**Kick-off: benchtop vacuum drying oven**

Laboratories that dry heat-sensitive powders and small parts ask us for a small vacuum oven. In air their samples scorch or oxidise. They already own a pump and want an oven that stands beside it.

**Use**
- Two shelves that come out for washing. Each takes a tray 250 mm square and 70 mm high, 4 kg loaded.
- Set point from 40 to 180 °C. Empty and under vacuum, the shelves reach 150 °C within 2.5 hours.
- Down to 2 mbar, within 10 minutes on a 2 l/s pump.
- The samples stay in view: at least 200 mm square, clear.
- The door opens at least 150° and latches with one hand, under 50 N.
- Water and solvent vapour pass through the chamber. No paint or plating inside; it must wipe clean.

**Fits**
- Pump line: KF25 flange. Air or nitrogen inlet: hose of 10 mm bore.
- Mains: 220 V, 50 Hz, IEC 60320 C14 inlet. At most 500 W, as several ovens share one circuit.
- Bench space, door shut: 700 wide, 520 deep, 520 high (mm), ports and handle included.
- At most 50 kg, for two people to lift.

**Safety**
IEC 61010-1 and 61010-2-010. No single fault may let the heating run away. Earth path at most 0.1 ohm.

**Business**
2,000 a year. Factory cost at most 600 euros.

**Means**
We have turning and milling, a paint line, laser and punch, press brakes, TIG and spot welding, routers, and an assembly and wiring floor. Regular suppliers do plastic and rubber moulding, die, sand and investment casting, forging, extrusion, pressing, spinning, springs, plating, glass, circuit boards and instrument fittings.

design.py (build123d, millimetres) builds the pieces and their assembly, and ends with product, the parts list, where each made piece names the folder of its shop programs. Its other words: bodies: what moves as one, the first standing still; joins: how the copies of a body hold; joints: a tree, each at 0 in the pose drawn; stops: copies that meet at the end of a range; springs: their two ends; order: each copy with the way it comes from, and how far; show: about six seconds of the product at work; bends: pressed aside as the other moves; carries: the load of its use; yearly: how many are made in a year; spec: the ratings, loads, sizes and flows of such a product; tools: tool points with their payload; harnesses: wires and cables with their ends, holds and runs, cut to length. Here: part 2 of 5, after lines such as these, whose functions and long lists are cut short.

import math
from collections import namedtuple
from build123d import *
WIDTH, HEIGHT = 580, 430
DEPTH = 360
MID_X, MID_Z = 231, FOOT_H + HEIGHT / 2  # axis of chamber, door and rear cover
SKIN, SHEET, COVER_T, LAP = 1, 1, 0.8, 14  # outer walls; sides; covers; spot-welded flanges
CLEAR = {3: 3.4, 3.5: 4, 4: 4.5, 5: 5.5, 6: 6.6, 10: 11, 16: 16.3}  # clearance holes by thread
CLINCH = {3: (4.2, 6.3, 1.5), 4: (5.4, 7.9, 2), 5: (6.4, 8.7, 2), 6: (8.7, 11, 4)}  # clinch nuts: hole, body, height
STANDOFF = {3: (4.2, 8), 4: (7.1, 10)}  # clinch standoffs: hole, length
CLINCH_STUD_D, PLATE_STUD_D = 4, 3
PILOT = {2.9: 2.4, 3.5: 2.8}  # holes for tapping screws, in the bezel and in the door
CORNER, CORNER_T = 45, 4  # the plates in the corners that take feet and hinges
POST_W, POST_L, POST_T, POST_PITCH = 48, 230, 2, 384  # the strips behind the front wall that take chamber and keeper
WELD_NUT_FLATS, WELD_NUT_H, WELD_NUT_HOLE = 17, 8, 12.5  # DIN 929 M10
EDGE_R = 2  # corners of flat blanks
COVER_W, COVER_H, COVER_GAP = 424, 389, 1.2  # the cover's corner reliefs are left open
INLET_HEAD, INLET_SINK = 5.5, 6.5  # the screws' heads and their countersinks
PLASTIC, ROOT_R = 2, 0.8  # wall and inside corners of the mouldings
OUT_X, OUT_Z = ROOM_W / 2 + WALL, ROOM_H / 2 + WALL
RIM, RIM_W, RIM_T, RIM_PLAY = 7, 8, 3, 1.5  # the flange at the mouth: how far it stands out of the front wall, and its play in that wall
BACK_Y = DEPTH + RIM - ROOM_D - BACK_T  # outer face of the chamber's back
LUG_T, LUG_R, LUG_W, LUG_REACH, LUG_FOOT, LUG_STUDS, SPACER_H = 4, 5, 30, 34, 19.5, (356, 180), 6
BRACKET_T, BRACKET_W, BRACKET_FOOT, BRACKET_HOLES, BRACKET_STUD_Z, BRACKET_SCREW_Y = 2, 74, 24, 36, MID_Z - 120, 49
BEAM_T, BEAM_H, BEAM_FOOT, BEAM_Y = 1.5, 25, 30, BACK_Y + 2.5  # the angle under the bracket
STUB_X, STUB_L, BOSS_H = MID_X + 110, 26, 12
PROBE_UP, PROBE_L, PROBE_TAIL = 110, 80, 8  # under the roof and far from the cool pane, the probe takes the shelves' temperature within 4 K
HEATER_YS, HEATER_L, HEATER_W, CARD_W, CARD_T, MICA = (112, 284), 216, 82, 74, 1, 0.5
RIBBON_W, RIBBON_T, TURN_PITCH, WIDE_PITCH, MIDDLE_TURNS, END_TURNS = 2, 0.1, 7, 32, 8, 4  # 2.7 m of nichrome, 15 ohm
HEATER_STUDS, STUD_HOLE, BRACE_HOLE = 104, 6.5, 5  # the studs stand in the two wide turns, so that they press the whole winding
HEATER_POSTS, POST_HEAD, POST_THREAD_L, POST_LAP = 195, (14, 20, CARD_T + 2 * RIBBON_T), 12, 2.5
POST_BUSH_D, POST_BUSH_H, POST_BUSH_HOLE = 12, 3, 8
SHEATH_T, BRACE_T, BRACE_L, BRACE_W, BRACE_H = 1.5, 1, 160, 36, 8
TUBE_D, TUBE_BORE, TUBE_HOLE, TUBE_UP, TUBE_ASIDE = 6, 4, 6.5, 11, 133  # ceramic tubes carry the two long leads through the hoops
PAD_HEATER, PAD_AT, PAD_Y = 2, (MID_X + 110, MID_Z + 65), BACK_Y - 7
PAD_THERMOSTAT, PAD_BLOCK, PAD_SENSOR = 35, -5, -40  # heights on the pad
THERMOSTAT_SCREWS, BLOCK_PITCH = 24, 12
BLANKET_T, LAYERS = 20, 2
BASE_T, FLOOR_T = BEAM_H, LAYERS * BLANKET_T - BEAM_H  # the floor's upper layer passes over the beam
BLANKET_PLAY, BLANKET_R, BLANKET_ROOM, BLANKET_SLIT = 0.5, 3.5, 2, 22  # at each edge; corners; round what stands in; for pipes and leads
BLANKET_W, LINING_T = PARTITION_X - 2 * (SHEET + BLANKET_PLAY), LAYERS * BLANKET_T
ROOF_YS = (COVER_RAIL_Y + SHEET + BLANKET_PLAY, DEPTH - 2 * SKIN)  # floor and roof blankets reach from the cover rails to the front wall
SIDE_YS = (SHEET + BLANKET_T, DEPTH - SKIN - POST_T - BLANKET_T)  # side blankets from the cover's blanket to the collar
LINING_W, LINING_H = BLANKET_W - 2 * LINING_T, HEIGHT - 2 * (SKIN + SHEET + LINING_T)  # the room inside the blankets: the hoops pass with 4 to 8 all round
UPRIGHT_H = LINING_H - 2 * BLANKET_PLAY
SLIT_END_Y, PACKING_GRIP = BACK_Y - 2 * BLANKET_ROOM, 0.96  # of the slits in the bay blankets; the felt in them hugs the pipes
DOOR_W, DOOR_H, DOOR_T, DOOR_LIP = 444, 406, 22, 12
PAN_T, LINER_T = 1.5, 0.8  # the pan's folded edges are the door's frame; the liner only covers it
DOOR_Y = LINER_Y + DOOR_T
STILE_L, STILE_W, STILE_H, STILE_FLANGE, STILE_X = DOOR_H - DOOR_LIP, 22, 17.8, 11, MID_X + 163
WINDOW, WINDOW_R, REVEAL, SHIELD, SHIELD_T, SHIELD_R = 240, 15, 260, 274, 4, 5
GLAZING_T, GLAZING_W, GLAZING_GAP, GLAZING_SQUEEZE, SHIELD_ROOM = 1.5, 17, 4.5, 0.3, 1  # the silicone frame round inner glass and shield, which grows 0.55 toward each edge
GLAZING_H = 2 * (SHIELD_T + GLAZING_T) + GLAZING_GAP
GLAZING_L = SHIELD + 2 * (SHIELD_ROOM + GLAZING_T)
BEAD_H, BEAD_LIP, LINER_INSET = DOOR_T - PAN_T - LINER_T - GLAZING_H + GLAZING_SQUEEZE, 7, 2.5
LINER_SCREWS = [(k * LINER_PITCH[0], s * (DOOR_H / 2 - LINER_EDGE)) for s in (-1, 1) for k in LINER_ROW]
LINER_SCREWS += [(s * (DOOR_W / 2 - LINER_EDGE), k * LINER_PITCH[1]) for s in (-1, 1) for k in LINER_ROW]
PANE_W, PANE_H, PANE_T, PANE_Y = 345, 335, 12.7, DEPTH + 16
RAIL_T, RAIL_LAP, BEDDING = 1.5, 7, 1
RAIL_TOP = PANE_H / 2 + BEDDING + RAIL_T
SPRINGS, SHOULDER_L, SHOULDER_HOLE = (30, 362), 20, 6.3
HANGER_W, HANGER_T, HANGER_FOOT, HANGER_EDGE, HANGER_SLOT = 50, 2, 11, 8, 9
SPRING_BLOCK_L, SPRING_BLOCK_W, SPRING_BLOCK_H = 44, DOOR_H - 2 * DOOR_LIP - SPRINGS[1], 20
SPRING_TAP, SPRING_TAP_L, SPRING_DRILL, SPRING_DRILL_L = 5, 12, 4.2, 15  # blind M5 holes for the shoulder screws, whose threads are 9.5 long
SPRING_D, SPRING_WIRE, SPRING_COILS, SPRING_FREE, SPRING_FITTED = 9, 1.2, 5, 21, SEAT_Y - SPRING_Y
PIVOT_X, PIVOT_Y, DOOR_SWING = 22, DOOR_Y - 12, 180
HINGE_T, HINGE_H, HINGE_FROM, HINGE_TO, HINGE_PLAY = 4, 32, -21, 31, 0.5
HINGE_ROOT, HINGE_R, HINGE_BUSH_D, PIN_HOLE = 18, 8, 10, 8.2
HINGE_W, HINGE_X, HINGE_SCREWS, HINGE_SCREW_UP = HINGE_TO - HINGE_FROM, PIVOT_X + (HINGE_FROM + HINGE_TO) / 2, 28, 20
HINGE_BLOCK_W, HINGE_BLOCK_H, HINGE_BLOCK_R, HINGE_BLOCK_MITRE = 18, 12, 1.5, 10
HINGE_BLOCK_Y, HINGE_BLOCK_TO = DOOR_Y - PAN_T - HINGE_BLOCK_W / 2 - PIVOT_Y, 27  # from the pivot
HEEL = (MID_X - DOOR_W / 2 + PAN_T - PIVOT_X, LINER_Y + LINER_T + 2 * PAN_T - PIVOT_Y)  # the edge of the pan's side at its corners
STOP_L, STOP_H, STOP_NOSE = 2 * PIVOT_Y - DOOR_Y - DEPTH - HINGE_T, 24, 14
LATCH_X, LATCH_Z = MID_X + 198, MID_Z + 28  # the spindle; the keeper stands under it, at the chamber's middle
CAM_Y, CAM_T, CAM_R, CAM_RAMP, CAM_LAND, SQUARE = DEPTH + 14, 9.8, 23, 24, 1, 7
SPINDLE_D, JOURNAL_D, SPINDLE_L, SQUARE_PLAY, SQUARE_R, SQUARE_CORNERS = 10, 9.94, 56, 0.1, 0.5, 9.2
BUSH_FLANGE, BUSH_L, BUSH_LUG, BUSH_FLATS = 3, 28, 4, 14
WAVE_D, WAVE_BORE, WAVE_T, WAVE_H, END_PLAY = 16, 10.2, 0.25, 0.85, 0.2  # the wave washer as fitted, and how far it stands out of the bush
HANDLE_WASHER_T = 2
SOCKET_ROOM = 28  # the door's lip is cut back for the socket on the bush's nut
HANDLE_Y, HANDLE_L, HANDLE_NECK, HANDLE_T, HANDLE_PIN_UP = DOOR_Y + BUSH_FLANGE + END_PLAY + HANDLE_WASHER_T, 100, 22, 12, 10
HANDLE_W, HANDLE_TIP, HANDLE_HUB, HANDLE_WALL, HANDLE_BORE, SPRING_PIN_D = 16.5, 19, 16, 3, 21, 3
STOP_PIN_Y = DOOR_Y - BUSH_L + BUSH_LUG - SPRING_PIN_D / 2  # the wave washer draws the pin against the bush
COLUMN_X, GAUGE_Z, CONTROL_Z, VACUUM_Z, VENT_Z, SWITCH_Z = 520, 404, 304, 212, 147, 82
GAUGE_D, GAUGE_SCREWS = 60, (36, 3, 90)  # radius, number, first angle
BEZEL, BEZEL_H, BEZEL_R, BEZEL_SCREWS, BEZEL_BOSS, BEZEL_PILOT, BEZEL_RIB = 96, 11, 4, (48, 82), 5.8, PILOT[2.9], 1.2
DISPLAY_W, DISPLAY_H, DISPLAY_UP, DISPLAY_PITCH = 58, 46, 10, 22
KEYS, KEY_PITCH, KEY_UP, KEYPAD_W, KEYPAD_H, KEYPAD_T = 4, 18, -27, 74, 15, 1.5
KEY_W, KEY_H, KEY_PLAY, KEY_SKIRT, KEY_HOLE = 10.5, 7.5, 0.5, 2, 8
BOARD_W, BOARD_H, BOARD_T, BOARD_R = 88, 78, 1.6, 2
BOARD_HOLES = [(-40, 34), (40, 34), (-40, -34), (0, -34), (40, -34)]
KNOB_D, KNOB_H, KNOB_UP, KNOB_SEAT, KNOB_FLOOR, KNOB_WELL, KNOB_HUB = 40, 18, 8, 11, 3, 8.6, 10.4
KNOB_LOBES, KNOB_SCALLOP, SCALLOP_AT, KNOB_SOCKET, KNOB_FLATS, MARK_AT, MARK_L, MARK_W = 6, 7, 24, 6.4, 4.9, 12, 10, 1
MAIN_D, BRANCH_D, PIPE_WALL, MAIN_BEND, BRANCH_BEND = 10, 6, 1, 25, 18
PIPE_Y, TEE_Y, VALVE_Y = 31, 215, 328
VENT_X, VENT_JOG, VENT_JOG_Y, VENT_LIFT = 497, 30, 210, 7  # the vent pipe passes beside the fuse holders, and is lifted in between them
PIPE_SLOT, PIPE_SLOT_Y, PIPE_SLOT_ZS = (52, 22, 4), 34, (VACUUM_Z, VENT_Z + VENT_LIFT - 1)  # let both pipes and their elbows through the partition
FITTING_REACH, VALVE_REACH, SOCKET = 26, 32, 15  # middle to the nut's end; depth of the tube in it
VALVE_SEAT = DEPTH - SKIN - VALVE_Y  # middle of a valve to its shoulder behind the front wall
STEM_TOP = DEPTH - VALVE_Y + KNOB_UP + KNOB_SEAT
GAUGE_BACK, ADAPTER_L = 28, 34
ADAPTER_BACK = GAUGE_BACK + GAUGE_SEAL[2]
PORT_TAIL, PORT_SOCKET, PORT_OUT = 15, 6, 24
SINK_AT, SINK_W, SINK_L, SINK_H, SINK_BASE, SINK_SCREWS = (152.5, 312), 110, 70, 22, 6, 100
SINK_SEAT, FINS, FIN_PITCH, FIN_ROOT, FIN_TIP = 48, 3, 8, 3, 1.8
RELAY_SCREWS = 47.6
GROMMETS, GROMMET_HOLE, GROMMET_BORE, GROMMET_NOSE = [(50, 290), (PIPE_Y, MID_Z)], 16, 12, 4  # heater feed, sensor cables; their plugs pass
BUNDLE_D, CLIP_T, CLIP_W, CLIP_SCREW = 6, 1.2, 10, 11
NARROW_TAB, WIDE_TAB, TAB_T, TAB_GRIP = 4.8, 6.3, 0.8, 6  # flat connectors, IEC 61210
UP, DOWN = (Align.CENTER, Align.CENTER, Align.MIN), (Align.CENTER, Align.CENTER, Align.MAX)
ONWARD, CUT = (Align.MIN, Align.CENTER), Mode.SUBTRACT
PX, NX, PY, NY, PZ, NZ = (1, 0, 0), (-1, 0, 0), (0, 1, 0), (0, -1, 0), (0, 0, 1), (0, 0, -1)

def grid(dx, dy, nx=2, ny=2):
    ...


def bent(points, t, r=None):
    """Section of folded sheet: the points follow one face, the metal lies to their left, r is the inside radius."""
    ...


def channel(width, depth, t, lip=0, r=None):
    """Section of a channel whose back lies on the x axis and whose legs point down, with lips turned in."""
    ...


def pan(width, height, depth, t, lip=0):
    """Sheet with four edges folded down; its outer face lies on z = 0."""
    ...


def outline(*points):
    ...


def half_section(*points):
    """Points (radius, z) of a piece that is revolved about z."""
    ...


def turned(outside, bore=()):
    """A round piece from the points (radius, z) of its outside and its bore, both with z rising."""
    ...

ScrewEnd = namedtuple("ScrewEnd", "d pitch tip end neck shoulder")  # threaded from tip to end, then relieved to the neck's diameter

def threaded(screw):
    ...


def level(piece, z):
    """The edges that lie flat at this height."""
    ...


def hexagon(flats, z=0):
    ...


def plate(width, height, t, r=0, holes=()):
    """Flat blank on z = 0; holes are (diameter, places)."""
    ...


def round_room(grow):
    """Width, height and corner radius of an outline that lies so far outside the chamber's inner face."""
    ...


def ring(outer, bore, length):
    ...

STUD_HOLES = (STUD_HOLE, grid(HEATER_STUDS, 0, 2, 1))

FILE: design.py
def make_heater_ribbon():
    """Wound round the card: straight across its outer face, slanting back under it, with a tail onto a post's head at each end."""
    edge, half = CARD_W / 2, RIBBON_W / 2
    end_turns = [TURN_PITCH] * END_TURNS
    pitches = [*end_turns, WIDE_PITCH, *[TURN_PITCH] * MIDDLE_TURNS, WIDE_PITCH, *end_turns]
    runs = [sum(pitches[:k]) - sum(pitches) / 2 for k in range(len(pitches) + 1)]
    first, tip = runs[0], (POST_HEAD[0] - HEATER_POSTS) / 2 - POST_LAP
    with BuildPart() as ribbon:
        with BuildSketch(Plane.XY.offset(CARD_T)):
            with Locations(*[(x, 0) for x in runs[1:-1]]):
                Rectangle(RIBBON_W, CARD_W)
            with PolarLocations(0, 2):
                Polygon((tip, -half), (first + half, -half), (first + half, edge), (first - half, edge), (first - half, half), (tip, half), align=None)
        extrude(amount=RIBBON_T)
        with BuildSketch():
            for a, b in zip(runs, runs[1:]):
                Polygon((b - half, -edge), (b + half, -edge), (a + half, edge), (a - half, edge), align=None)
        extrude(amount=-RIBBON_T)
        with Locations(*[(s * x, s * (edge + RIBBON_T / 2), CARD_T / 2) for x in runs[:-1] for s in (-1, 1)]):
            Box(RIBBON_W, RIBBON_T, CARD_T + 2 * RIBBON_T)
    return ribbon.part


def make_heater_post():
    """Its head laps the sheath's hole by 3 and more, and presses the outer mica flat with 3 MPa; the ribbon's tail lies in a coined step."""
    with BuildPart() as post:
        add(plate(*POST_HEAD, 0.5))
        with Locations((-POST_HEAD[0] / 2, 0, POST_HEAD[2])):
            Box(2 * POST_LAP, 2 * RIBBON_W, RIBBON_T, align=DOWN, mode=CUT)
        Cylinder(1.5, POST_HEAD[2] + POST_THREAD_L, align=UP)
        chamfer(post.edges().group_by(Axis.Z)[-1], 0.35)
    return post.part


def make_post_bush():
    """Its neck fills the sheath's hole, and backs the mica there."""
    neck, foot = POST_BUSH_HOLE / 2 - 0.15, -SHEATH_T
    return turned([(neck, foot), (neck, 0), (POST_BUSH_D / 2, 0), (POST_BUSH_D / 2, POST_BUSH_H)], [(CLEAR[3] / 2, foot), (CLEAR[3] / 2, POST_BUSH_H)])


def make_heater_brace():
    with BuildPart() as brace:
        section = bent([(-BRACE_W / 2, BRACE_H), (-BRACE_W / 2, 0), (BRACE_W / 2, 0), (BRACE_W / 2, BRACE_H)], BRACE_T)
        extrude(Plane.YZ * section, BRACE_L / 2, both=True)
        with Locations(*STUD_HOLES[1]):
            Hole(BRACE_HOLE / 2)
    return brace.part


def blanket(shape, t=BLANKET_T):
    with BuildPart() as layer:
        with BuildSketch() as face:
            add(shape)
            fillet(face.vertices() - face.edges().filter_by(GeomType.CIRCLE).vertices(), BLANKET_R)
        extrude(amount=t)
    return layer.part


ROOF_Y, SIDE_Y, SIDE_L = sum(ROOF_YS) / 2, sum(SIDE_YS) / 2, SIDE_YS[1] - SIDE_YS[0]


def roof_shape():
    """It spans the compartment, with the hinge side at -x."""
    with BuildSketch() as shape:
        Rectangle(BLANKET_W, ROOF_YS[1] - ROOF_YS[0])
        with Locations((-BLANKET_W / 2, DEPTH - SKIN - ROOF_Y)):
            Rectangle(BLANKET_W - POST_PITCH + POST_W + 2 * BLANKET_ROOM, 2 * (CORNER + BLANKET_ROOM), mode=CUT)  # round the hinge plate, and past the post
    return shape.sketch


def make_roof_blanket():
    """It rests on the side blankets and the collar."""
    return blanket(roof_shape())


def make_base_blanket():
    with BuildSketch() as shape:
        add(roof_shape())
        with Locations((0, -ROOF_Y)):
            Rectangle(BLANKET_W, 2 * (BEAM_Y + BLANKET_PLAY), mode=CUT)  # it ends at the floor beam
    return blanket(shape.sketch, BASE_T)


def make_floor_blanket():
    with BuildSketch() as shape:
        add(roof_shape())
        with Locations((0, -ROOF_Y)):
            Rectangle(BRACKET_W + 2 * BLANKET_ROOM, 2 * (BACK_Y + BLANKET_ROOM), mode=CUT)  # round the chamber's bracket
    return blanket(shape.sketch, FLOOR_T)


def make_side_blanket():
    return plate(SIDE_L, UPRIGHT_H, BLANKET_T)


def make_bay_blanket():
    with BuildSketch() as shape:
        Rectangle(SIDE_L, UPRIGHT_H)
        with Locations(*[(-SIDE_Y, z - MID_Z) for z in [*PIPE_SLOT_ZS, *[z for _, z in GROMMETS]]]):
            Rectangle(SLIT_END_Y, BLANKET_SLIT, align=ONWARD, mode=CUT)  # for the pipes and the leads
    return blanket(shape.sketch)


def packing(y, up, passage, length=LINING_T + BLANKET_PLAY):
    """A strip of glass felt, folded round what passes a slit of the bay blankets at y; the slit squeezes its two legs from 25 to 22."""
    with BuildPart() as wad:
        with BuildSketch() as shape:
            with Locations((SIDE_YS[0] - y, 0)):
                Rectangle(SLIT_END_Y - SIDE_YS[0], BLANKET_SLIT, align=ONWARD)
            fillet(shape.vertices().group_by(Axis.X)[-1], BLANKET_R)
            with Locations((0, up)):
                add(passage, mode=CUT)
                Rectangle(SLIT_END_Y, 0.1, align=ONWARD, mode=CUT)  # where the legs meet
        extrude(amount=length)
    return wad.part


def make_suction_packing():
    return packing(PIPE_Y, 0, Circle(PACKING_GRIP * MAIN_D / 2))


def make_vent_packing():
    return packing(PIPE_Y, VENT_Z - PIPE_SLOT_ZS[1], Circle(PACKING_GRIP * BRANCH_D / 2))


def lead_packing(y):
    return packing(y, 0, Circle(BUNDLE_D / 2), LINING_T + BLANKET_PLAY + SHEET - GROMMET_NOSE)


def make_collar_blanket():
    """Two halves lie behind the front wall, round the opening for the chamber's rim."""
    with BuildSketch() as shape:
        Rectangle(BLANKET_W / 2, UPRIGHT_H, align=ONWARD)
        RectangleRounded(*round_room(RIM_W + RIM_PLAY), mode=CUT)
        with GridLocations(0, LUG_STUDS[1], 1, 2):
            Rectangle(OUT_X + LUG_REACH + BLANKET_ROOM, LUG_W + 2 * BLANKET_ROOM, align=ONWARD, mode=CUT)  # round the lugs
        Rectangle(LATCH_X - MID_X + BLANKET_SLIT / 2, BLANKET_SLIT, align=ONWARD, mode=CUT)  # round the keeper's nut
        with Locations((BLANKET_W / 2, 0)), GridLocations(0, HEIGHT - 2 * SKIN, 1, 2):
            Rectangle(2 * (HINGE_W + BLANKET_ROOM), 2 * (CORNER + 2 * BLANKET_ROOM), mode=CUT)  # round the hinge plates
    return blanket(shape.sketch)


def make_back_blanket():
    slits = [(MID_X, MID_Z), (STUB_X, VACUUM_Z), (STUB_X, VENT_Z), (PAD_AT[0] - THERMOSTAT_SCREWS, PAD_AT[1] + PAD_THERMOSTAT)]  # sensor leads, pipes, thermostat
    with BuildSketch() as shape:
        Rectangle(LINING_W - 2 * BLANKET_PLAY, UPRIGHT_H)
        with Locations((-MID_X - BLANKET_SLIT / 2, -MID_Z)), Locations(*slits):
            Rectangle(LINING_W, BLANKET_SLIT, align=ONWARD, mode=CUT)
        Rectangle(BLANKET_SLIT, PROBE_UP + BLANKET_SLIT / 2, align=(Align.CENTER, Align.MIN), mode=CUT)  # up to the probe
    return blanket(shape.sketch)


def make_cover_blanket():
    return plate(COVER_W - 2 * (COVER_T + BLANKET_PLAY), UPRIGHT_H, BLANKET_T)


# Door

LATCH_ON_DOOR = (MID_X - LATCH_X, LATCH_Z - MID_Z)


def make_door_pan():
    with BuildPart() as door:
        add(pan(DOOR_W, DOOR_H, DOOR_T - LINER_T, PAN_T, DOOR_LIP))
        with BuildSketch():
            with Locations(LATCH_ON_DOOR):
                Circle(CLEAR[16] / 2)
                Rectangle(BUSH_FLATS + 0.2, CLEAR[16] + 1, mode=Mode.INTERSECT)
            RectangleRounded(WINDOW, WINDOW, WINDOW_R)
        extrude(amount=-PAN_T, mode=CUT)
        with BuildSketch(Plane.XY.offset(LINER_T - DOOR_T)):
            with Locations(*LINER_SCREWS):
                Circle(PILOT[3.5] / 2)
            with Locations(LATCH_ON_DOOR):
                Circle(SOCKET_ROOM / 2)
        extrude(amount=PAN_T, mode=CUT)
        with Locations((MID_X - PIVOT_X, 0, PIVOT_Y - DOOR_Y)):
            Cylinder(PIN_HOLE / 2, DOOR_H, rotation=(90, 0, 0), mode=CUT)  # for the hinge pins
    return door.part


def make_door_stile():
    """A hat section, spot-welded to the pan beside the latch and lap welded under its lips: the closed section keeps the door from twisting."""
    half = [(STILE_W / 2 + STILE_FLANGE, SHEET), (STILE_W / 2, SHEET), (STILE_W / 2, STILE_H)]
    with BuildPart() as stile:
        extrude(Plane.XZ * bent(half + [(-x, y) for x, y in half[::-1]], SHEET), STILE_L / 2, both=True)
    return stile.part


def make_door_liner():
    with BuildPart() as liner:
        with BuildSketch():
            RectangleRounded(DOOR_W - 2 * LINER_INSET, DOOR_H - 2 * LINER_INSET, EDGE_R)
            RectangleRounded(REVEAL, REVEAL, EDGE_R, mode=CUT)
            with Locations(*LINER_SCREWS):
                Circle(CLEAR[3.5] / 2, mode=CUT)
            with GridLocations(0, SPRINGS[1], 1, 2):
                RectangleRounded(SPRING_BLOCK_L + 2 * EDGE_R, SPRING_BLOCK_W + 2 * EDGE_R, EDGE_R, mode=CUT)
            with Locations(LATCH_ON_DOOR):
                Circle(BUSH_THREAD.d / 2 + 1, mode=CUT)
        extrude(amount=LINER_T)
    return liner.part


def make_window_bead():
    """A Z section on the liner that lines the window; its lip bears flat on the glazing strip."""
    lip = BEAD_H - LINER_T
    with BuildPart() as bead:
        extrude(Plane.YZ * bent([(-BEAD_LIP, lip), (0, lip), (0, 0), (LAP, 0)], LINER_T), (REVEAL - SHEET) / 2, both=True)
        with Locations((0, 0, BEAD_H)), GridLocations(REVEAL, 0, 2, 1):
            Box(2 * BEAD_LIP + SHEET, 2 * LAP, 3 * LINER_T, align=DOWN, mode=CUT)  # the lips pass each other at the corners
    return bead.part


def make_glazing_strip():
    """Four of these double channels, mitred and glued to the pan, make a frame in which shield and inner glass lie dry and are free to grow."""
    end = GLAZING_L / 2
    with BuildPart() as strip:
        extrude(Plane.YZ * channel(GLAZING_H, GLAZING_W, GLAZING_T, r=0.5), end, both=True)
        Box(2 * end, GLAZING_GAP, GLAZING_W, align=DOWN)  # keeps the two sheets apart
        extrude(Plane.XZ * outline((-end, 0), (0, -end), (end, 0)), GLAZING_W, both=True, mode=Mode.INTERSECT)
    return strip.part


def make_shield():
    return plate(SHIELD, SHIELD, SHIELD_T, SHIELD_R)


def make_inner_glass():
    """Its coated face looks at the pane and turns the heat back, so that the shield stays cool enough to touch."""
    return plate(SHIELD, SHIELD, SHIELD_T, SHIELD_R)


def make_spring_block():
    """Welded to the pan's face and to the edge of its lip, it closes the frame's section where the pane hangs."""
    hole = turned([(SPRING_TAP / 2, 0), (SPRING_TAP / 2, SPRING_TAP_L), (SPRING_DRILL / 2, SPRING_TAP_L), (SPRING_DRILL / 2, SPRING_DRILL_L)])
    with BuildPart() as block:
        Box(SPRING_BLOCK_L, SPRING_BLOCK_W, SPRING_BLOCK_H, align=UP)
        with GridLocations(SPRINGS[0], 0, 2, 1):
            add(hole, mode=CUT)
    return block.part


def make_hinge_block():
    """It backs the door's face where the stop meets it. Its mitred end is welded to the pan's side, which closes the corner."""
    with BuildPart() as block:
        with BuildSketch(Plane.YZ.offset(HINGE_BLOCK_TO)):
            with Locations((HINGE_BLOCK_Y, HINGE_BLOCK_H / 2)):
                RectangleRounded(HINGE_BLOCK_W, HINGE_BLOCK_H, HINGE_BLOCK_R)
        extrude(amount=2 * HEEL[0] - HINGE_BLOCK_TO)
        split(bisect_by=Plane(HEEL, z_dir=Vector(PX).rotate(Axis.Z, -HINGE_BLOCK_MITRE)))
        Hole(PIN_THREAD.d / 2)  # tapped
    return block.part


def make_pane():
    with BuildPart() as pane:
        Box(PANE_W, PANE_H, PANE_T, align=UP)
        chamfer(pane.edges(), 1)
    return pane.part


def make_pane_rail():
    """A channel over the pane's edge, with a tab at each end that keeps the pane from sliding out."""
    return pan(PANE_W + 4 * RAIL_T, PANE_T + 2 * (BEDDING + RAIL_T), RAIL_LAP + BEDDING + RAIL_T, RAIL_T)


def make_rail_liner():
    with BuildPart() as liner:
        extrude(Plane.YZ * channel(PANE_T + 2 * BEDDING, RAIL_LAP + BEDDING, BEDDING, r=RAIL_T - BEDDING), PANE_W / 2, both=True)
    return liner.part


def make_rail_hanger(slot=0):
    holes = SPRINGS[1] / 2 - RAIL_TOP
    with BuildPart() as hanger:
        extrude(Plane.YZ * bent([(0, holes + HANGER_EDGE), (0, 0), (HANGER_FOOT, 0)], HANGER_T), HANGER_W / 2, both=True)
        with BuildSketch(Plane.XZ):
            with Locations((0, holes)), GridLocations(SPRINGS[0], 0, 2, 1):
                SlotOverall(slot, SHOULDER_HOLE, rotation=90) if slot else Circle(SHOULDER_HOLE / 2)
        extrude(amount=-HANGER_T, mode=CUT)
    return hanger.part


def make_slotted_hanger():
    """The pane stands on the lower hanger; the upper one's slots take the glass's tolerance and its growth."""
    return make_rail_hanger(HANGER_SLOT)


def make_pane_spring():
    return ring(SPRING_D, SPRING_D - 2 * SPRING_WIRE, SPRING_FITTED)


def make_lower_hinge():
    """The pivot is the z axis, and the leaf lies under z = 0."""
    root, tip = DEPTH - PIVOT_Y, DOOR_Y - PIVOT_Y
    with BuildPart() as hinge:
        extrude(Plane.YZ.offset(HINGE_FROM) * bent([(root, HINGE_H), (root, -HINGE_T), (root + HINGE_ROOT, -HINGE_T)], HINGE_T), HINGE_W)
        with BuildSketch() as leaf:
            Polygon((HINGE_FROM, root + HINGE_ROOT), (HINGE_TO, root + HINGE_ROOT), (tip, tip), (HINGE_FROM, tip), align=None)
            fillet(leaf.vertices().group_by(Axis.Y)[-1], HINGE_R)
            Circle(HINGE_BUSH_D / 2, mode=CUT)  # reamed for the bush
        extrude(amount=-HINGE_T)
        with BuildSketch(Plane.XZ.offset(-root)):
            with Locations((HINGE_X - PIVOT_X, HINGE_SCREW_UP)), GridLocations(HINGE_SCREWS, 0, 2, 1):
                Circle(CLEAR[6] / 2)
        extrude(amount=-HINGE_T, mode=CUT)
    return hinge.part


def make_upper_hinge():
    with BuildPart() as hinge:
        add(make_lower_hinge())
        mirror(about=Plane.XY, mode=Mode.REPLACE)
    return hinge.part


def make_door_stop():
    """A gusset in the hinge's angle. The open door meets its nose, which leads the blow straight into the cabinet's corner."""
    with BuildPart() as stop:
        with BuildSketch() as shape:
            Polygon((0, 0), (STOP_L, 0), (STOP_L, STOP_NOSE), (0, STOP_H), align=None)
            fillet(shape.vertices().sort_by_distance((STOP_L, STOP_NOSE))[0], EDGE_R)
            chamfer(shape.vertices().sort_by_distance((0, 0))[0], HINGE_T)  # clears the bend
        extrude(amount=HINGE_T)
    return stop.part


PIN_D, PIN_JOURNAL, PIN_HEAD_D, PIN_TOP, DRIVER_SLOT = 7.94, 8, 13, 11.5, (1.6, 2)
PIN_THREAD = ScrewEnd(6, 1, tip=-10, end=-2, neck=4.6, shoulder=0)
PIN_OUTSIDE = [*threaded(PIN_THREAD), (PIN_D / 2 - 0.2, 0), (PIN_D / 2, 0.5), (PIN_D / 2, PIN_JOURNAL), (PIN_HEAD_D / 2, PIN_JOURNAL),
               (PIN_HEAD_D / 2, PIN_TOP - 0.5), (PIN_HEAD_D / 2 - 0.5, PIN_TOP)]


def slotted(outside):
    with BuildPart() as pin:
        add(turned(outside))
        with Locations((0, 0, outside[-1][1])):
            Box(20, *DRIVER_SLOT, align=DOWN, mode=CUT)
    return pin.part


def make_hinge_pin():
    return slotted(PIN_OUTSIDE)


# Latch

def handle_grip(inset=0):
    head, tip = HANDLE_W / 2 - inset, HANDLE_TIP / 2 - inset
    with BuildSketch() as grip:
        Polygon((-head, head), (-tip, -HANDLE_L - tip), (tip, -HANDLE_L - tip), (head, head), align=None)
        fillet(grip.vertices().group_by(Axis.Y)[0], tip - 1)
        fillet(grip.vertices().group_by(Axis.Y)[-1], head - 2)
    return grip.sketch

def handle_casting():
    cored = HANDLE_NECK + HANDLE_T - HANDLE_WALL
    with BuildPart() as casting:
        extrude(Plane.XY.offset(HANDLE_NECK) * handle_grip(), HANDLE_T, taper=3)
        fillet(casting.edges().group_by(Axis.Z)[-1], 3)
        with BuildSketch(Plane.XY.offset(HANDLE_NECK)) as hollow:  # cored from the door's side
            add(handle_grip(HANDLE_WALL))
            Rectangle(HANDLE_TIP, HANDLE_W, align=(Align.CENTER, Align.MIN), mode=CUT)
            Circle(HANDLE_W / 2, mode=CUT)
            fillet(hollow.vertices().group_by(Axis.Y)[-1], 1.6)
        extrude(amount=HANDLE_T - HANDLE_WALL, taper=3, mode=CUT)
        Cone(HANDLE_HUB / 2 - 0.4, HANDLE_HUB / 2, HANDLE_NECK, align=UP)
        Cone(SPINDLE_D / 2 - 0.25, SPINDLE_D / 2 - 0.85, cored, align=UP, mode=CUT)
        fillet(level(casting, cored), 0.8)
    return casting.part


def make_handle():
    with BuildPart() as handle:
        add(handle_casting())
        revolve(half_section((0, 0), (SPINDLE_D / 2, 0), (SPINDLE_D / 2, HANDLE_BORE), (0, HANDLE_BORE + 0.3 * SPINDLE_D)), Axis.Z, mode=CUT)  # reamed
        with Locations((0, 0, HANDLE_PIN_UP)):
            Cylinder(SPRING_PIN_D / 2, 30, rotation=(0, 90, 0), mode=CUT)
    return handle.part


SQUARE_L = CAM_T - 0.3  # shorter than the cam is thick, so that the nut clamps it
SPINDLE_THREAD = ScrewEnd(6, 1, tip=-CAM_T - 11, end=-SQUARE_L - 1.5, neck=4.6, shoulder=-SQUARE_L)
SPINDLE_OUTSIDE = [*threaded(SPINDLE_THREAD), (SQUARE_CORNERS / 2, -SQUARE_L), (SQUARE_CORNERS / 2, 0), (JOURNAL_D / 2, 0),
                   (JOURNAL_D / 2, SPINDLE_L - 0.8), (JOURNAL_D / 2 - 0.5, SPINDLE_L)]
SPINDLE_HOLES = [y - CAM_Y - CAM_T for y in (STOP_PIN_Y, HANDLE_Y + HANDLE_PIN_UP)]


def make_latch_spindle():
    """The cam's shoulder lies on z = 0; under it are the square and a thread M6."""
    with BuildPart() as spindle:
        add(turned(SPINDLE_OUTSIDE))
        with BuildSketch():
            Circle(SPINDLE_D)
            Rectangle(SQUARE - SQUARE_PLAY, SQUARE - SQUARE_PLAY, mode=CUT)
        extrude(amount=-SQUARE_L, mode=CUT)
        with Locations(*[(0, 0, z) for z in SPINDLE_HOLES]):
            Cylinder(SPRING_PIN_D / 2, 30, rotation=(0, 90, 0), mode=CUT)
    return spindle.part


BUSH_THREAD = ScrewEnd(16, 1, tip=BUSH_LUG - BUSH_L, end=-3.5, neck=14.6, shoulder=-2)  # the door's sheet sits on the full diameter behind the relief
BUSH_OUTSIDE = [(BUSH_THREAD.neck / 2, -BUSH_L), *threaded(BUSH_THREAD), (BUSH_THREAD.d / 2, BUSH_THREAD.shoulder), (BUSH_THREAD.d / 2, 0),
                (12, 0), (12, BUSH_FLANGE - 1), (11, BUSH_FLANGE)]
WAVE_SEAT, WAVE_SEAT_D = BUSH_FLANGE + END_PLAY - WAVE_H, WAVE_D + 0.5  # the recess keeps the latch's pull from pressing the washer flat
BUSH_BORE = [(SPINDLE_D / 2, -BUSH_L), (SPINDLE_D / 2, WAVE_SEAT), (WAVE_SEAT_D / 2, WAVE_SEAT), (WAVE_SEAT_D / 2, BUSH_FLANGE)]


def make_latch_bush():
    """Threaded M16 x 1 with two flats under its flange; two lugs at the inner end stop the spindle's cross pin after a quarter turn."""
    with BuildPart() as bush:
        add(turned(BUSH_OUTSIDE, BUSH_BORE))
        with BuildSketch(Plane.XY.offset(-BUSH_L)):
            Rectangle(20, 20)
            with Locations(*grid(SPRING_PIN_D + 10, SPRING_PIN_D + 10)[1:3]):
                Rectangle(10, 10, mode=CUT)
        extrude(amount=BUSH_LUG, mode=CUT)
        with GridLocations(BUSH_FLATS + 4, 0, 2, 1):
            Box(4, 16, BUSH_L, align=DOWN, mode=CUT)
    return bush.part


def cam_blank(t):
    with BuildPart() as blank:
        with BuildSketch() as shape:
            Polygon((0, 0), *[Vector(0, -2 * CAM_R).rotate(Axis.Z, a) for a in (-65, 20)], align=None)
            Circle(CAM_R, mode=Mode.INTERSECT)
            Circle(9)
            fillet(shape.vertices().filter_by(lambda v: v.Y < -1), 2)
        extrude(amount=t)
    return blank.part


def make_latch_cam():
    """A sector whose rim passes behind the keeper's head; its leading side is a ramp that draws the door in by 8, from where the pane first
    meets the gasket's lip. Ramp and land are case-hardened and ground."""
    fall = (CAM_R - CAM_LAND) * math.tan(math.radians(CAM_RAMP))
    with BuildPart() as cam:
        add(cam_blank(CAM_T))
        with BuildSketch():
            RectangleRounded(SQUARE, SQUARE, SQUARE_R)
        extrude(amount=CAM_T, mode=CUT)
        extrude(Plane.XZ * outline((-CAM_LAND, CAM_T), (-CAM_R, CAM_T), (-CAM_R, CAM_T - fall)), CAM_R, both=True, mode=CUT)
    return cam.part


KEEPER_THREAD = ScrewEnd(10, 1.5, tip=-36, end=-14, neck=7, shoulder=0)  # the cam passes the neck
KEEPER_OUTSIDE = [*threaded(KEEPER_THREAD), (9, 0), (9.5, 0.5), (9.5, 3.5), (8, 5)]


def make_keeper():
    """Screwed in or out, it sets the door's tightness."""
    return slotted(KEEPER_OUTSIDE)


# Pipework

def bent_pipe(d, corners, radius):
    """A tube through the corners (x, y), bent in one plane."""
    with BuildPart() as pipe:
        with BuildLine() as path:
            FilletPolyline(*corners, radius=radius)
        with BuildSketch(Plane(corners[0], z_dir=Vector(corners[1]) - Vector(corners[0]))):
            Circle(d / 2)
            Circle(d / 2 - PIPE_WALL, mode=CUT)
        sweep(path=path.line)
    return pipe.part


IN_FITTING, IN_VALVE = FITTING_REACH - SOCKET, VALVE_REACH - SOCKET  # from the middle to where a tube ends
CHAMBER_PIPE = [(COLUMN_X - STUB_X - IN_FITTING, 0), (0, 0), (0, TEE_Y - PIPE_Y - IN_FITTING)]
GAUGE_PIPE = [(GAUGE_Z - VACUUM_Z - IN_FITTING, 0), (0, 0), (0, DEPTH - ADAPTER_BACK - ADAPTER_L + SOCKET - TEE_Y)]
VENT_PIPE = [(STUB_X + IN_FITTING - VENT_X, 0), (0, 0), (0, VENT_JOG_Y - PIPE_Y),
             (COLUMN_X - VENT_X, VENT_JOG_Y - PIPE_Y + (COLUMN_X - VENT_X) / math.tan(math.radians(VENT_JOG))), (COLUMN_X - VENT_X, VALVE_Y - IN_VALVE - PIPE_Y)]
VALVE_PIPE_L = VALVE_Y - IN_VALVE - TEE_Y - IN_FITTING
PORT_PIPE_L = WIDTH - PORT_TAIL + PORT_SOCKET - COLUMN_X - IN_VALVE


def make_chamber_pipe():
    return bent_pipe(MAIN_D, CHAMBER_PIPE, MAIN_BEND)


def make_gauge_pipe():
    return bent_pipe(BRANCH_D, GAUGE_PIPE, BRANCH_BEND)


def make_vent_pipe():
    """The vent has a line of its own, so that it blows no condensate from the suction line back into the chamber."""
    return bent_pipe(BRANCH_D, VENT_PIPE, BRANCH_BEND)


def make_valve_pipe():
    return ring(MAIN_D, MAIN_D - 2 * PIPE_WALL, VALVE_PIPE_L)


def make_pump_pipe():
    return ring(MAIN_D, MAIN_D - 2 * PIPE_WALL, PORT_PIPE_L)


def make_barb_pipe():
    return ring(BRANCH_D, BRANCH_D - 2 * PIPE_WALL, PORT_PIPE_L)


PORT_THREAD = ScrewEnd(16, 1, tip=-8.5, end=-1.5, neck=14.6, shoulder=0)
KF_D, KF_RIM, KF_BACK, KF_RECESS, KF_DEEP, KF_TUBE, KF_BORE = 40, 3, 15, 26.2, 2.5, 24, 20  # ISO 2861 KF25
BARB_HEX, BARB_HEX_H, BARB_D, BARB_ROOT, BARB_PITCH, BARB_GROOVE, BARBS = 22, 5, 11.2, 9.2, 5.5, 1.5, 3  # for a hose of bore 10


def port_tail(d):
    """Outside of a bulkhead tail, from the rim of its weld socket to the wall's face."""
    return [(d / 2 + 1.5, -PORT_TAIL), (d / 2 + 1.5, PORT_THREAD.tip), *threaded(PORT_THREAD)]


def weld_socket(d):
    return [(d / 2 + 0.05, -PORT_TAIL), (d / 2 + 0.05, PORT_SOCKET - PORT_TAIL), (d / 2 - PIPE_WALL, PORT_SOCKET - PORT_TAIL)]


PORT_OUTSIDE = [*port_tail(MAIN_D), (KF_TUBE / 2, 0), (KF_TUBE / 2, PORT_OUT - KF_RIM - (KF_D - KF_TUBE) / 2 * math.tan(math.radians(KF_BACK))),
                (KF_D / 2, PORT_OUT - KF_RIM), (KF_D / 2, PORT_OUT - 0.3), (KF_D / 2 - 0.3, PORT_OUT)]
PORT_BORE = [*weld_socket(MAIN_D), (MAIN_D / 2 - PIPE_WALL, 3.4), (KF_BORE / 2, 7), (KF_BORE / 2, PORT_OUT - KF_DEEP), (KF_RECESS / 2, PORT_OUT - KF_DEEP),
             (KF_RECESS / 2, PORT_OUT)]
BARB_ZS = [PORT_OUT + BARB_GROOVE - k * BARB_PITCH for k in range(BARBS, 0, -1)]
BARB_TOOTH = [(BARB_ROOT / 2, 0), (BARB_D / 2, 0), (BARB_D / 2, 0.3), (BARB_ROOT / 2, BARB_PITCH - BARB_GROOVE)]
BARB_OUTSIDE = [*port_tail(BRANCH_D), (BARB_HEX / 2 - 0.5, 0), (BARB_HEX / 2 + 2, 1), (BARB_HEX / 2 + 2, BARB_HEX_H - 1), (BARB_HEX / 2 - 0.5, BARB_HEX_H),
                (BARB_ROOT / 2, BARB_HEX_H), *[(r, z + up) for z in BARB_ZS for r, up in BARB_TOOTH]]
BARB_BORE = [*weld_socket(BRANCH_D), (BRANCH_D / 2 - PIPE_WALL, PORT_OUT)]


def make_pump_port():
    return turned(PORT_OUTSIDE, PORT_BORE)


def make_vent_barb():
    with BuildPart() as barb:
        add(turned(BARB_OUTSIDE, BARB_BORE))
        extrude(hexagon(BARB_HEX), PORT_OUT + 1, both=True, mode=Mode.INTERSECT)
    return barb.part


def lobed(inset):
    """The knob's star with its draft, smaller all round and on top by the inset."""
    with BuildPart() as star:
        with BuildSketch() as shape:
            Circle(KNOB_D / 2 - inset)
            with PolarLocations(SCALLOP_AT, KNOB_LOBES):
                Circle(KNOB_SCALLOP + inset, mode=CUT)
            fillet(shape.vertices(), 2 * PLASTIC - inset)
        extrude(amount=KNOB_H - inset, taper=1.5)
    return star.part


def make_knob():
    with BuildPart() as knob:
        add(lobed(0))
        fillet(knob.edges().group_by(Axis.Z)[-1], PLASTIC)
        add(lobed(PLASTIC), mode=CUT)
        Cone(KNOB_HUB / 2, KNOB_HUB / 2 + 0.4, KNOB_H - PLASTIC, align=UP)
        fillet(level(knob, KNOB_H - PLASTIC), 0.8)
        with BuildSketch():
            Circle(KNOB_SOCKET / 2)
            Rectangle(KNOB_FLATS, KNOB_HUB, mode=Mode.INTERSECT)  # the stem's two flats
        extrude(amount=KNOB_SEAT, taper=0.7, mode=CUT)
        Cone(CLEAR[3] / 2 + 0.3, CLEAR[3] / 2, KNOB_SEAT + KNOB_FLOOR, align=UP, mode=CUT)
        with Locations((0, 0, KNOB_H)):
            Cone(KNOB_WELL / 2 - 0.2, KNOB_WELL / 2, KNOB_H - KNOB_SEAT - KNOB_FLOOR, align=DOWN, mode=CUT)
        fillet(max(level(knob, KNOB_SEAT + KNOB_FLOOR), key=lambda edge: edge.length), ROOT_R)
        with BuildSketch(Plane((0, MARK_AT, KNOB_H))):  # index mark
            SlotOverall(MARK_L, MARK_W, rotation=90)
            Rectangle(MARK_L, 2 * MARK_L, align=ONWARD, mode=Mode.INTERSECT)
        revolve(axis=Axis((0, 0, KNOB_H), PY), revolution_arc=180, mode=CUT)
    return knob.part


# Controller and heat sink

def make_bezel():
    inside = BEZEL_H - PLASTIC
    with BuildPart() as bezel:
        with BuildSketch():
            RectangleRounded(BEZEL, BEZEL, BEZEL_R)
        extrude(amount=BEZEL_H, taper=2)
        fillet(bezel.edges().group_by(Axis.Z)[-1], PLASTIC + ROOT_R)
        with BuildSketch():
            RectangleRounded(BEZEL - 2 * PLASTIC, BEZEL - 2 * PLASTIC, BEZEL_R - PLASTIC)
        extrude(amount=inside, taper=2, mode=CUT)
        with GridLocations(*BEZEL_SCREWS, 2, 2):
            Cone(BEZEL_BOSS / 2 - 0.1, BEZEL_BOSS / 2, inside, align=UP)
        with BuildSketch(Plane((0, KEY_UP, inside), PX, NZ)):
            with GridLocations(0, KEYPAD_H - 2, 1, 2):
                SlotOverall(KEYPAD_W, BEZEL_RIB)  # ribs that hold the keypad down
        extrude(amount=inside - KEYPAD_T, taper=0.75)
        fillet(level(bezel, inside), ROOT_R)
        with GridLocations(*BEZEL_SCREWS, 2, 2):
            Cone(BEZEL_PILOT / 2 + 0.05, BEZEL_PILOT / 2 - 0.05, inside + ROOT_R, align=UP, mode=CUT)  # cored into the wall against sink marks
        fillet(level(bezel, inside + ROOT_R), ROOT_R)
        with BuildSketch(Plane.XY.offset(inside)):
            with Locations((0, DISPLAY_UP)):
                RectangleRounded(DISPLAY_W, DISPLAY_H, EDGE_R)
            with Locations((0, KEY_UP)), GridLocations(KEY_PITCH, 0, KEYS, 1):
                RectangleRounded(KEY_W + KEY_PLAY, KEY_H + KEY_PLAY, EDGE_R)
        extrude(amount=PLASTIC, mode=CUT)
    return bezel.part


LENS_T, TACT_H, KEY_WEB, KEY_GAP = 1.5, 5, 0.5, 0.3


def make_display_window():
    return plate(DISPLAY_W + 8, DISPLAY_H + 6, LENS_T, 2)


def make_keypad():
    """Each key hangs on a thin web, with its plunger just over a switch of the board; the front wall ends its stroke."""
    with BuildPart() as keypad:
        add(plate(KEYPAD_W, KEYPAD_H, KEYPAD_T, 2))
        with BuildSketch(Plane.XY.offset(KEYPAD_T)):
            with GridLocations(KEY_PITCH, 0, KEYS, 1):
                RectangleRounded(KEY_W, KEY_H, EDGE_R)
        extrude(amount=BEZEL_H, taper=1)
        fillet(keypad.edges().group_by(Axis.Z)[-1], 0.8)
        with BuildSketch():
            with GridLocations(KEY_PITCH, 0, KEYS, 1):
                RectangleRounded(KEY_W + 2 * KEY_SKIRT, KEY_H + 2 * KEY_SKIRT, EDGE_R + KEY_SKIRT)
        extrude(amount=KEYPAD_T - KEY_WEB, mode=CUT)
        with Locations((0, 0, KEYPAD_T)), GridLocations(KEY_PITCH, 0, KEYS, 1):
            Cone(2, 2.5, KEYPAD_T + STANDOFF[3][1] - TACT_H - KEY_GAP, align=DOWN)
    return keypad.part


def make_control_board():
    return plate(BOARD_W, BOARD_H, BOARD_T, BOARD_R, [(3.2, BOARD_HOLES)])


def sink_section():
    """The relay's seat in the middle, tapered fins and a screw ear on each side."""
    with BuildSketch() as section:
        Rectangle(SINK_W, SINK_BASE / 2, align=(Align.CENTER, Align.MIN))
        Rectangle(SINK_SEAT + FIN_ROOT, SINK_BASE, align=(Align.CENTER, Align.MIN))
        with GridLocations(SINK_SEAT + FIN_ROOT + (FINS - 1) * FIN_PITCH, 0, 2, 1), GridLocations(FIN_PITCH, 0, FINS, 1):
            Polygon((-FIN_ROOT / 2, 0), (FIN_ROOT / 2, 0), (FIN_TIP / 2, SINK_H), (-FIN_TIP / 2, SINK_H), align=None)
        fillet(section.vertices(), 0.8)
    return section.sketch


def make_heat_sink():
    with BuildPart() as sink:
        extrude(Plane.XZ * sink_section(), SINK_L / 2, both=True)
        with GridLocations(SINK_SCREWS, 0, 2, 1):
            Hole(CLEAR[4] / 2)
        with GridLocations(0, RELAY_SCREWS, 1, 2):
            Hole(2)  # tapped M4
    return sink.part


# Standard parts

NUT_H, LOCK_T, THICK_T, TERMINAL_T, STUD_FLANGE = 3.2, 0.9, 1.6, 0.75, 1  # M4: nut, lock washer, thick washer, ring terminal, weld stud
M3_NUT_H, SENSOR_STUD, SHORT_STUD, LONG_STUD = 2.4, 8, 12, 16


def pan_screw(d, length):
    """ISO 7045, or a tapping screw for d of 2.9 and 3.5."""
    head, k = {2.9: (5.5, 2.4), 3: (5.6, 2.4), 3.5: (6.6, 2.9), 4: (8, 3.1), 5: (9.5, 3.7), 6: (12, 4.6)}[d]
    tip, lead = (0.1 * d, 0.8 * d) if d in PILOT else (0.38 * d, 0.12 * d)
    with BuildPart() as screw:
        revolve(half_section((0, -length), (tip, -length), (d / 2, lead - length), (d / 2, 0), (head / 2, 0), (head / 2, k), (0, k)), Axis.Z)
        fillet(screw.edges().filter_by(GeomType.CIRCLE).group_by(Axis.Z)[-1], 0.55 * k)
        with Locations((0, 0, k)), PolarLocations(0, 2, 0, 180):
            Box(0.5 * head, 0.2 * d, 1.1 * k, mode=CUT)
    return screw.part


def make_hinge_screw():
    with BuildPart() as screw:
        add(turned([(2.4, -16), (3, -15.4), (3, 0), (5, 0), (5, 5.4), (4.5, 6)]))
        extrude(hexagon(5, 6), -3, mode=CUT)
    return screw.part


def make_inlet_screw():
    """ISO 7046."""
    with BuildPart() as screw:
        add(turned([(1.15, -10), (1.5, -9.65), (1.5, 1.5 - INLET_HEAD / 2), (INLET_HEAD / 2, 0)]))
        with PolarLocations(0, 2, 0, 180):
            Box(2.8, 0.6, 1.2, align=DOWN, mode=CUT)
    return screw.part


def nut(d, flats, height, collar=0):
    with BuildPart() as body:
        extrude(hexagon(flats), height)
        corner, edge = flats / math.sqrt(3) + 0.1, 0.06 * min(flats, 4 * height)
        revolve(half_section((0, 0), (0.49 * flats, 0), (corner, edge), (corner, height - edge), (0.49 * flats, height), (0, height)), Axis.Z, mode=Mode.INTERSECT)
        if collar:
            with Locations((0, 0, height)):
                Cone(0.47 * flats, 0.4 * flats, collar, align=UP)
        Hole(d / 2)
    return body.part


def washer(d):
    return ring(*{4: (9, 4.3, 0.8), 6: (12, 6.4, 1.6), 10: (20, 10.5, HANDLE_WASHER_T)}[d])


def make_wave_washer():
    rise, turns = (WAVE_H - WAVE_T) / 2, [math.radians(turn) for turn in range(0, 360, 10)]
    rims = [Edge.make_spline([(d / 2 * math.cos(a), d / 2 * math.sin(a), rise + rise * math.cos(3 * a)) for a in turns], periodic=True) for d in (WAVE_BORE, WAVE_D)]
    with BuildPart() as waved:
        extrude(Face.make_surface_from_curves(*rims), WAVE_T, dir=PZ)
    return waved.part


def make_lock_washer():
    with BuildPart() as split:
        add(ring(7.6, 4.1, LOCK_T))
        with Locations((3, 0)):
            Box(3, 0.4, 2, mode=CUT)
    return split.part


TOOTHED_T, EARTH_WASHER_T, BULKHEAD_NUT_H = 0.8, 0.5, 5


def make_toothed_washer():
    with BuildPart() as toothed:
        add(ring(22, 16.2, TOOTHED_T))
        with PolarLocations(8, 12):
            Box(3, 1.8, TOOTHED_T, align=UP, mode=CUT)
    return toothed.part


def make_earth_washer():
    """DIN 6797 A: its teeth bite into the bare seat on the rear wall."""
    with BuildPart() as toothed:
        add(ring(8, 4.3, EARTH_WASHER_T))
        with PolarLocations(4, 8):
            Box(2, 1.2, EARTH_WASHER_T, align=UP, mode=CUT)
    return toothed.part


def make_push_on_washer():
    """Its six sprung teeth grip a plain round."""
    grip = TUBE_D / 2 - 0.15
    with BuildPart() as fixing:
        revolve(half_section((grip, 1.1), (5.5, 0), (7.5, 0), (7.5, 0.25), (5.5, 0.25), (grip, 1.35)), Axis.Z)
        with PolarLocations(0, 3, 0, 180):
            Box(10, 0.6, 3, mode=CUT)
    return fixing.part


def clinch_nut(d):
    shank, body, height = CLINCH[d]
    with BuildPart() as clinch:
        Cylinder(body / 2, height, align=UP)
        Cylinder(shank / 2, 0.9, align=DOWN)
        Hole(d / 2)
    return clinch.part


def make_weld_nut():
    with BuildPart() as weld_nut:
        add(nut(10, WELD_NUT_FLATS, WELD_NUT_H))
        Cylinder(WELD_NUT_HOLE / 2 - 0.05, 1.15, align=DOWN)
        Hole(5)
    return weld_nut.part


def standoff(d):
    return ring(STANDOFF[d][0], d, STANDOFF[d][1])


def make_clinch_stud(d=CLINCH_STUD_D, length=10):
    with BuildPart() as stud:
        Cylinder(d / 2, length, align=UP)
        chamfer(stud.edges().group_by(Axis.Z)[-1], 0.12 * d)
    return stud.part


def weld_stud(length, d=4):
    r = d / 2
    return turned([(r + 0.75, 0), (r + 0.75, STUD_FLANGE), (r - 0.25, STUD_FLANGE), (r - 0.25, 2), (r, 2), (r, length - 0.4), (r - 0.4, length)])


def make_shoulder_screw():
    top = SHOULDER_L + 4.5
    with BuildPart() as screw:
        revolve(half_section((0, -9.5), (2, -9.5), (2.5, -9), (2.5, -2.4), (1.93, -2.4), (1.93, 0), (3, 0), (3, SHOULDER_L), (5, SHOULDER_L),
                             (5, top - 0.4), (4.6, top), (0, top)), Axis.Z)
        extrude(hexagon(3, top), -2.4, mode=CUT)
    return screw.part


def spring_pin(d, length):
    with BuildPart() as pin:
        Cylinder(d / 2, length, align=DOWN)
        chamfer(pin.edges().filter_by(GeomType.CIRCLE), 0.1 * d)
        Hole(0.3 * d)
        with Locations((0, -d / 2)):
            Box(0.12 * d, d, length, align=DOWN, mode=CUT)
    return pin.part


def make_hinge_bush():
    with BuildPart() as bush:
        revolve(half_section((4, -4.5), (4.5, -4.5), (5, -3.7), (5, 0), (7.5, 0), (7.5, 1), (4, 1)), Axis.Z)
    return bush.part


def make_grommet():
    r, bore = GROMMET_HOLE / 2, GROMMET_BORE / 2
    return turned([(r - 0.2, -GROMMET_NOSE), (r + 0.8, -2), (r + 0.8, -SHEET), (r, -SHEET), (r, 0), (r + 2, 0), (r + 2, 1), (r + 1, 2)],
                  [(bore, -GROMMET_NOSE), (bore, 2)])


def p_clip(d, t, width, screw, hole):
    """The cable runs along y, and the screw stands at +x."""
    with BuildPart() as clip:
        with BuildSketch(Plane.XZ):
            Rectangle(screw + width / 2, 2 * t, align=Align.MIN)
            with Locations((0, d / 2 + t)):
                Circle(d / 2 + t)
                Circle(d / 2, mode=CUT)
        extrude(amount=width / 2, both=True)
        with Locations((screw, 0)):
            Hole(hole / 2)
    return clip.part


BARREL_END, BARREL_UP, FLAG_UP, FLAG_END = 14, 1.7, 2, 6  # where the wire leaves a ring terminal and a flag receptacle


def ring_terminal(d, up=BARREL_UP):
    with BuildPart() as terminal:
        Cylinder(d, TERMINAL_T, align=UP)
        with Locations((4.5, 0)):
            Box(9, 2.8, TERMINAL_T, align=UP)
        Hole(d / 2 + 0.15)
        with BuildSketch(Plane.YZ.offset(BARREL_END)):
            with Locations((0, up)):
                Circle(up - 0.05)
                Circle(up - 0.8, mode=CUT)
        extrude(amount=-6)
    return terminal.part


def make_flag_terminal():
    """Pushed over a tab that ends at z = 0; the wire leaves its barrel toward +x."""
    with BuildPart() as contact:
        with BuildSketch(Plane.XY.offset(1)):
            SlotOverall(WIDE_TAB + 1.4, 2.6)
        extrude(amount=-TAB_GRIP - 1)
        with BuildSketch(Plane.YZ.offset(FLAG_END)):
            with Locations((0, FLAG_UP)):
                Circle(1.5)
                Circle(0.9, mode=CUT)
        extrude(amount=-FLAG_END - WIDE_TAB / 2)
        Box(WIDE_TAB, TAB_T - 0.04, TAB_GRIP, align=DOWN, mode=CUT)  # the rolled edges spring open on the tab
    return contact.part


def make_flag_housing():
    """It keeps a finger on the reset button off the receptacle, which slides in from +x."""
    with BuildPart() as housing:
        with Locations((0, 0, -TAB_GRIP - 1)):
            Box(2 * FLAG_END, 5, TAB_GRIP + FLAG_UP + 4, align=UP)
            with Locations((FLAG_END - WIDE_TAB / 2 - 0.7, 0)):
                Box(2 * FLAG_END, 3, TAB_GRIP + FLAG_UP + 2.5, align=UP, mode=CUT)
        chamfer(housing.edges().group_by(Axis.Z)[-1], 0.5)
    return housing.part


# Bought valves, fittings and instruments

def tube_ends(core, reach, *ways):
    """A forged body with a compression nut along each way: (direction, tube)."""
    with BuildPart() as body:
        Box(core, core, core)
        chamfer(body.edges(), 1)
        for way, d in ways:
            end = Plane((0, 0, 0), z_dir=way)
            with Locations(end):
                Cylinder(d / 2 + 1.5, reach, align=UP)
            extrude(end * hexagon(d + 7, reach), -12)
        for way, d in ways:
            with Locations(Plane((0, 0, 0), z_dir=way)):
                Cylinder(d / 2 - PIPE_WALL, reach, align=UP, mode=CUT)
                with Locations((0, 0, reach)):
                    Cylinder(d / 2, SOCKET, align=DOWN, mode=CUT)
    return body.part


def union(*ways):
    with BuildPart() as fitting:
        add(tube_ends(16, FITTING_REACH, *ways))
        Box(8.4, 8.4, 8.4, mode=CUT)  # where the bores meet
    return fitting.part


def elbow(d):
    return union((PX, d), (PY, d))


def make_tee():
    return union((NY, MAIN_D), (PY, MAIN_D), (PZ, BRANCH_D))


VALVE_NECK = VALVE_SEAT + 7  # top of the panel thread M16 x 1


def valve_body(d):
    """Angle pattern: the chamber's tube comes from -z, the port's from -x."""
    with BuildPart() as body:
        add(tube_ends(25, VALVE_REACH, (NZ, d), (NX, d)))
        revolve(half_section((0, 12), (11, 12), (11, VALVE_SEAT), (8, VALVE_SEAT), (8, VALVE_NECK), (0, VALVE_NECK)), Axis.Z)
        Cylinder(3, VALVE_NECK, align=UP, mode=CUT)
    return body.part


def valve_stem():
    with BuildPart() as stem:
        with Locations((0, 0, STEM_TOP)):
            Cylinder(3, STEM_TOP - 6, align=DOWN)
            Cylinder(1.5, 8, align=DOWN, mode=CUT)
            with GridLocations(6.5, 0, 2, 1):
                Box(2, 6, 11.5, align=DOWN, mode=CUT)
    return stem.part


def make_vacuum_valve():
    with BuildPart() as valve:
        add(valve_body(MAIN_D))
        Sphere(8.05, mode=CUT)
        with BuildSketch(Plane.XY.offset(VALVE_NECK)):  # quarter-turn recess for the stem's lug
            Circle(6)
            with Locations((-4, 4)):
                Rectangle(10, 10, mode=Mode.INTERSECT)
        extrude(amount=-2.1, mode=CUT)
    return valve.part


def make_vacuum_ball():
    with BuildPart() as ball:
        Sphere(8)
        add(valve_stem())
        with Locations((0, 0, 4.2)):
            Cylinder(4, 13, align=DOWN, mode=CUT)
        Cylinder(3.9, 9, rotation=(-90, 0, 0), align=UP, mode=CUT)
        with Locations((0, 3, VALVE_NECK)):
            Box(2, 5, 2, align=DOWN)
    return ball.part


def make_vent_valve():
    with BuildPart() as valve:
        add(valve_body(BRANCH_D))
        Cylinder(7, 10, mode=CUT)
    return valve.part


def make_vent_needle():
    with BuildPart() as needle:
        add(valve_stem())
        revolve(half_section((0, -5.8), (1.2, -5.8), (2.5, -4.5), (2.5, 6), (0, 6)), Axis.Z)
    return needle.part


def make_gauge_case():
    r = GAUGE_D / 2
    with BuildPart() as case:
        revolve(half_section((0, -20), (r - 2, -20), (r, -18), (r, 0), (r + 10, 0), (r + 10, 1.5), (r + 2, 1.5), (r + 2, 7), (r + 1, 8), (r - 1, 8), (r - 1, 2), (0, 2)), Axis.Z)
        with PolarLocations(*GAUGE_SCREWS):
            Hole(CLEAR[3] / 2)
    return case.part
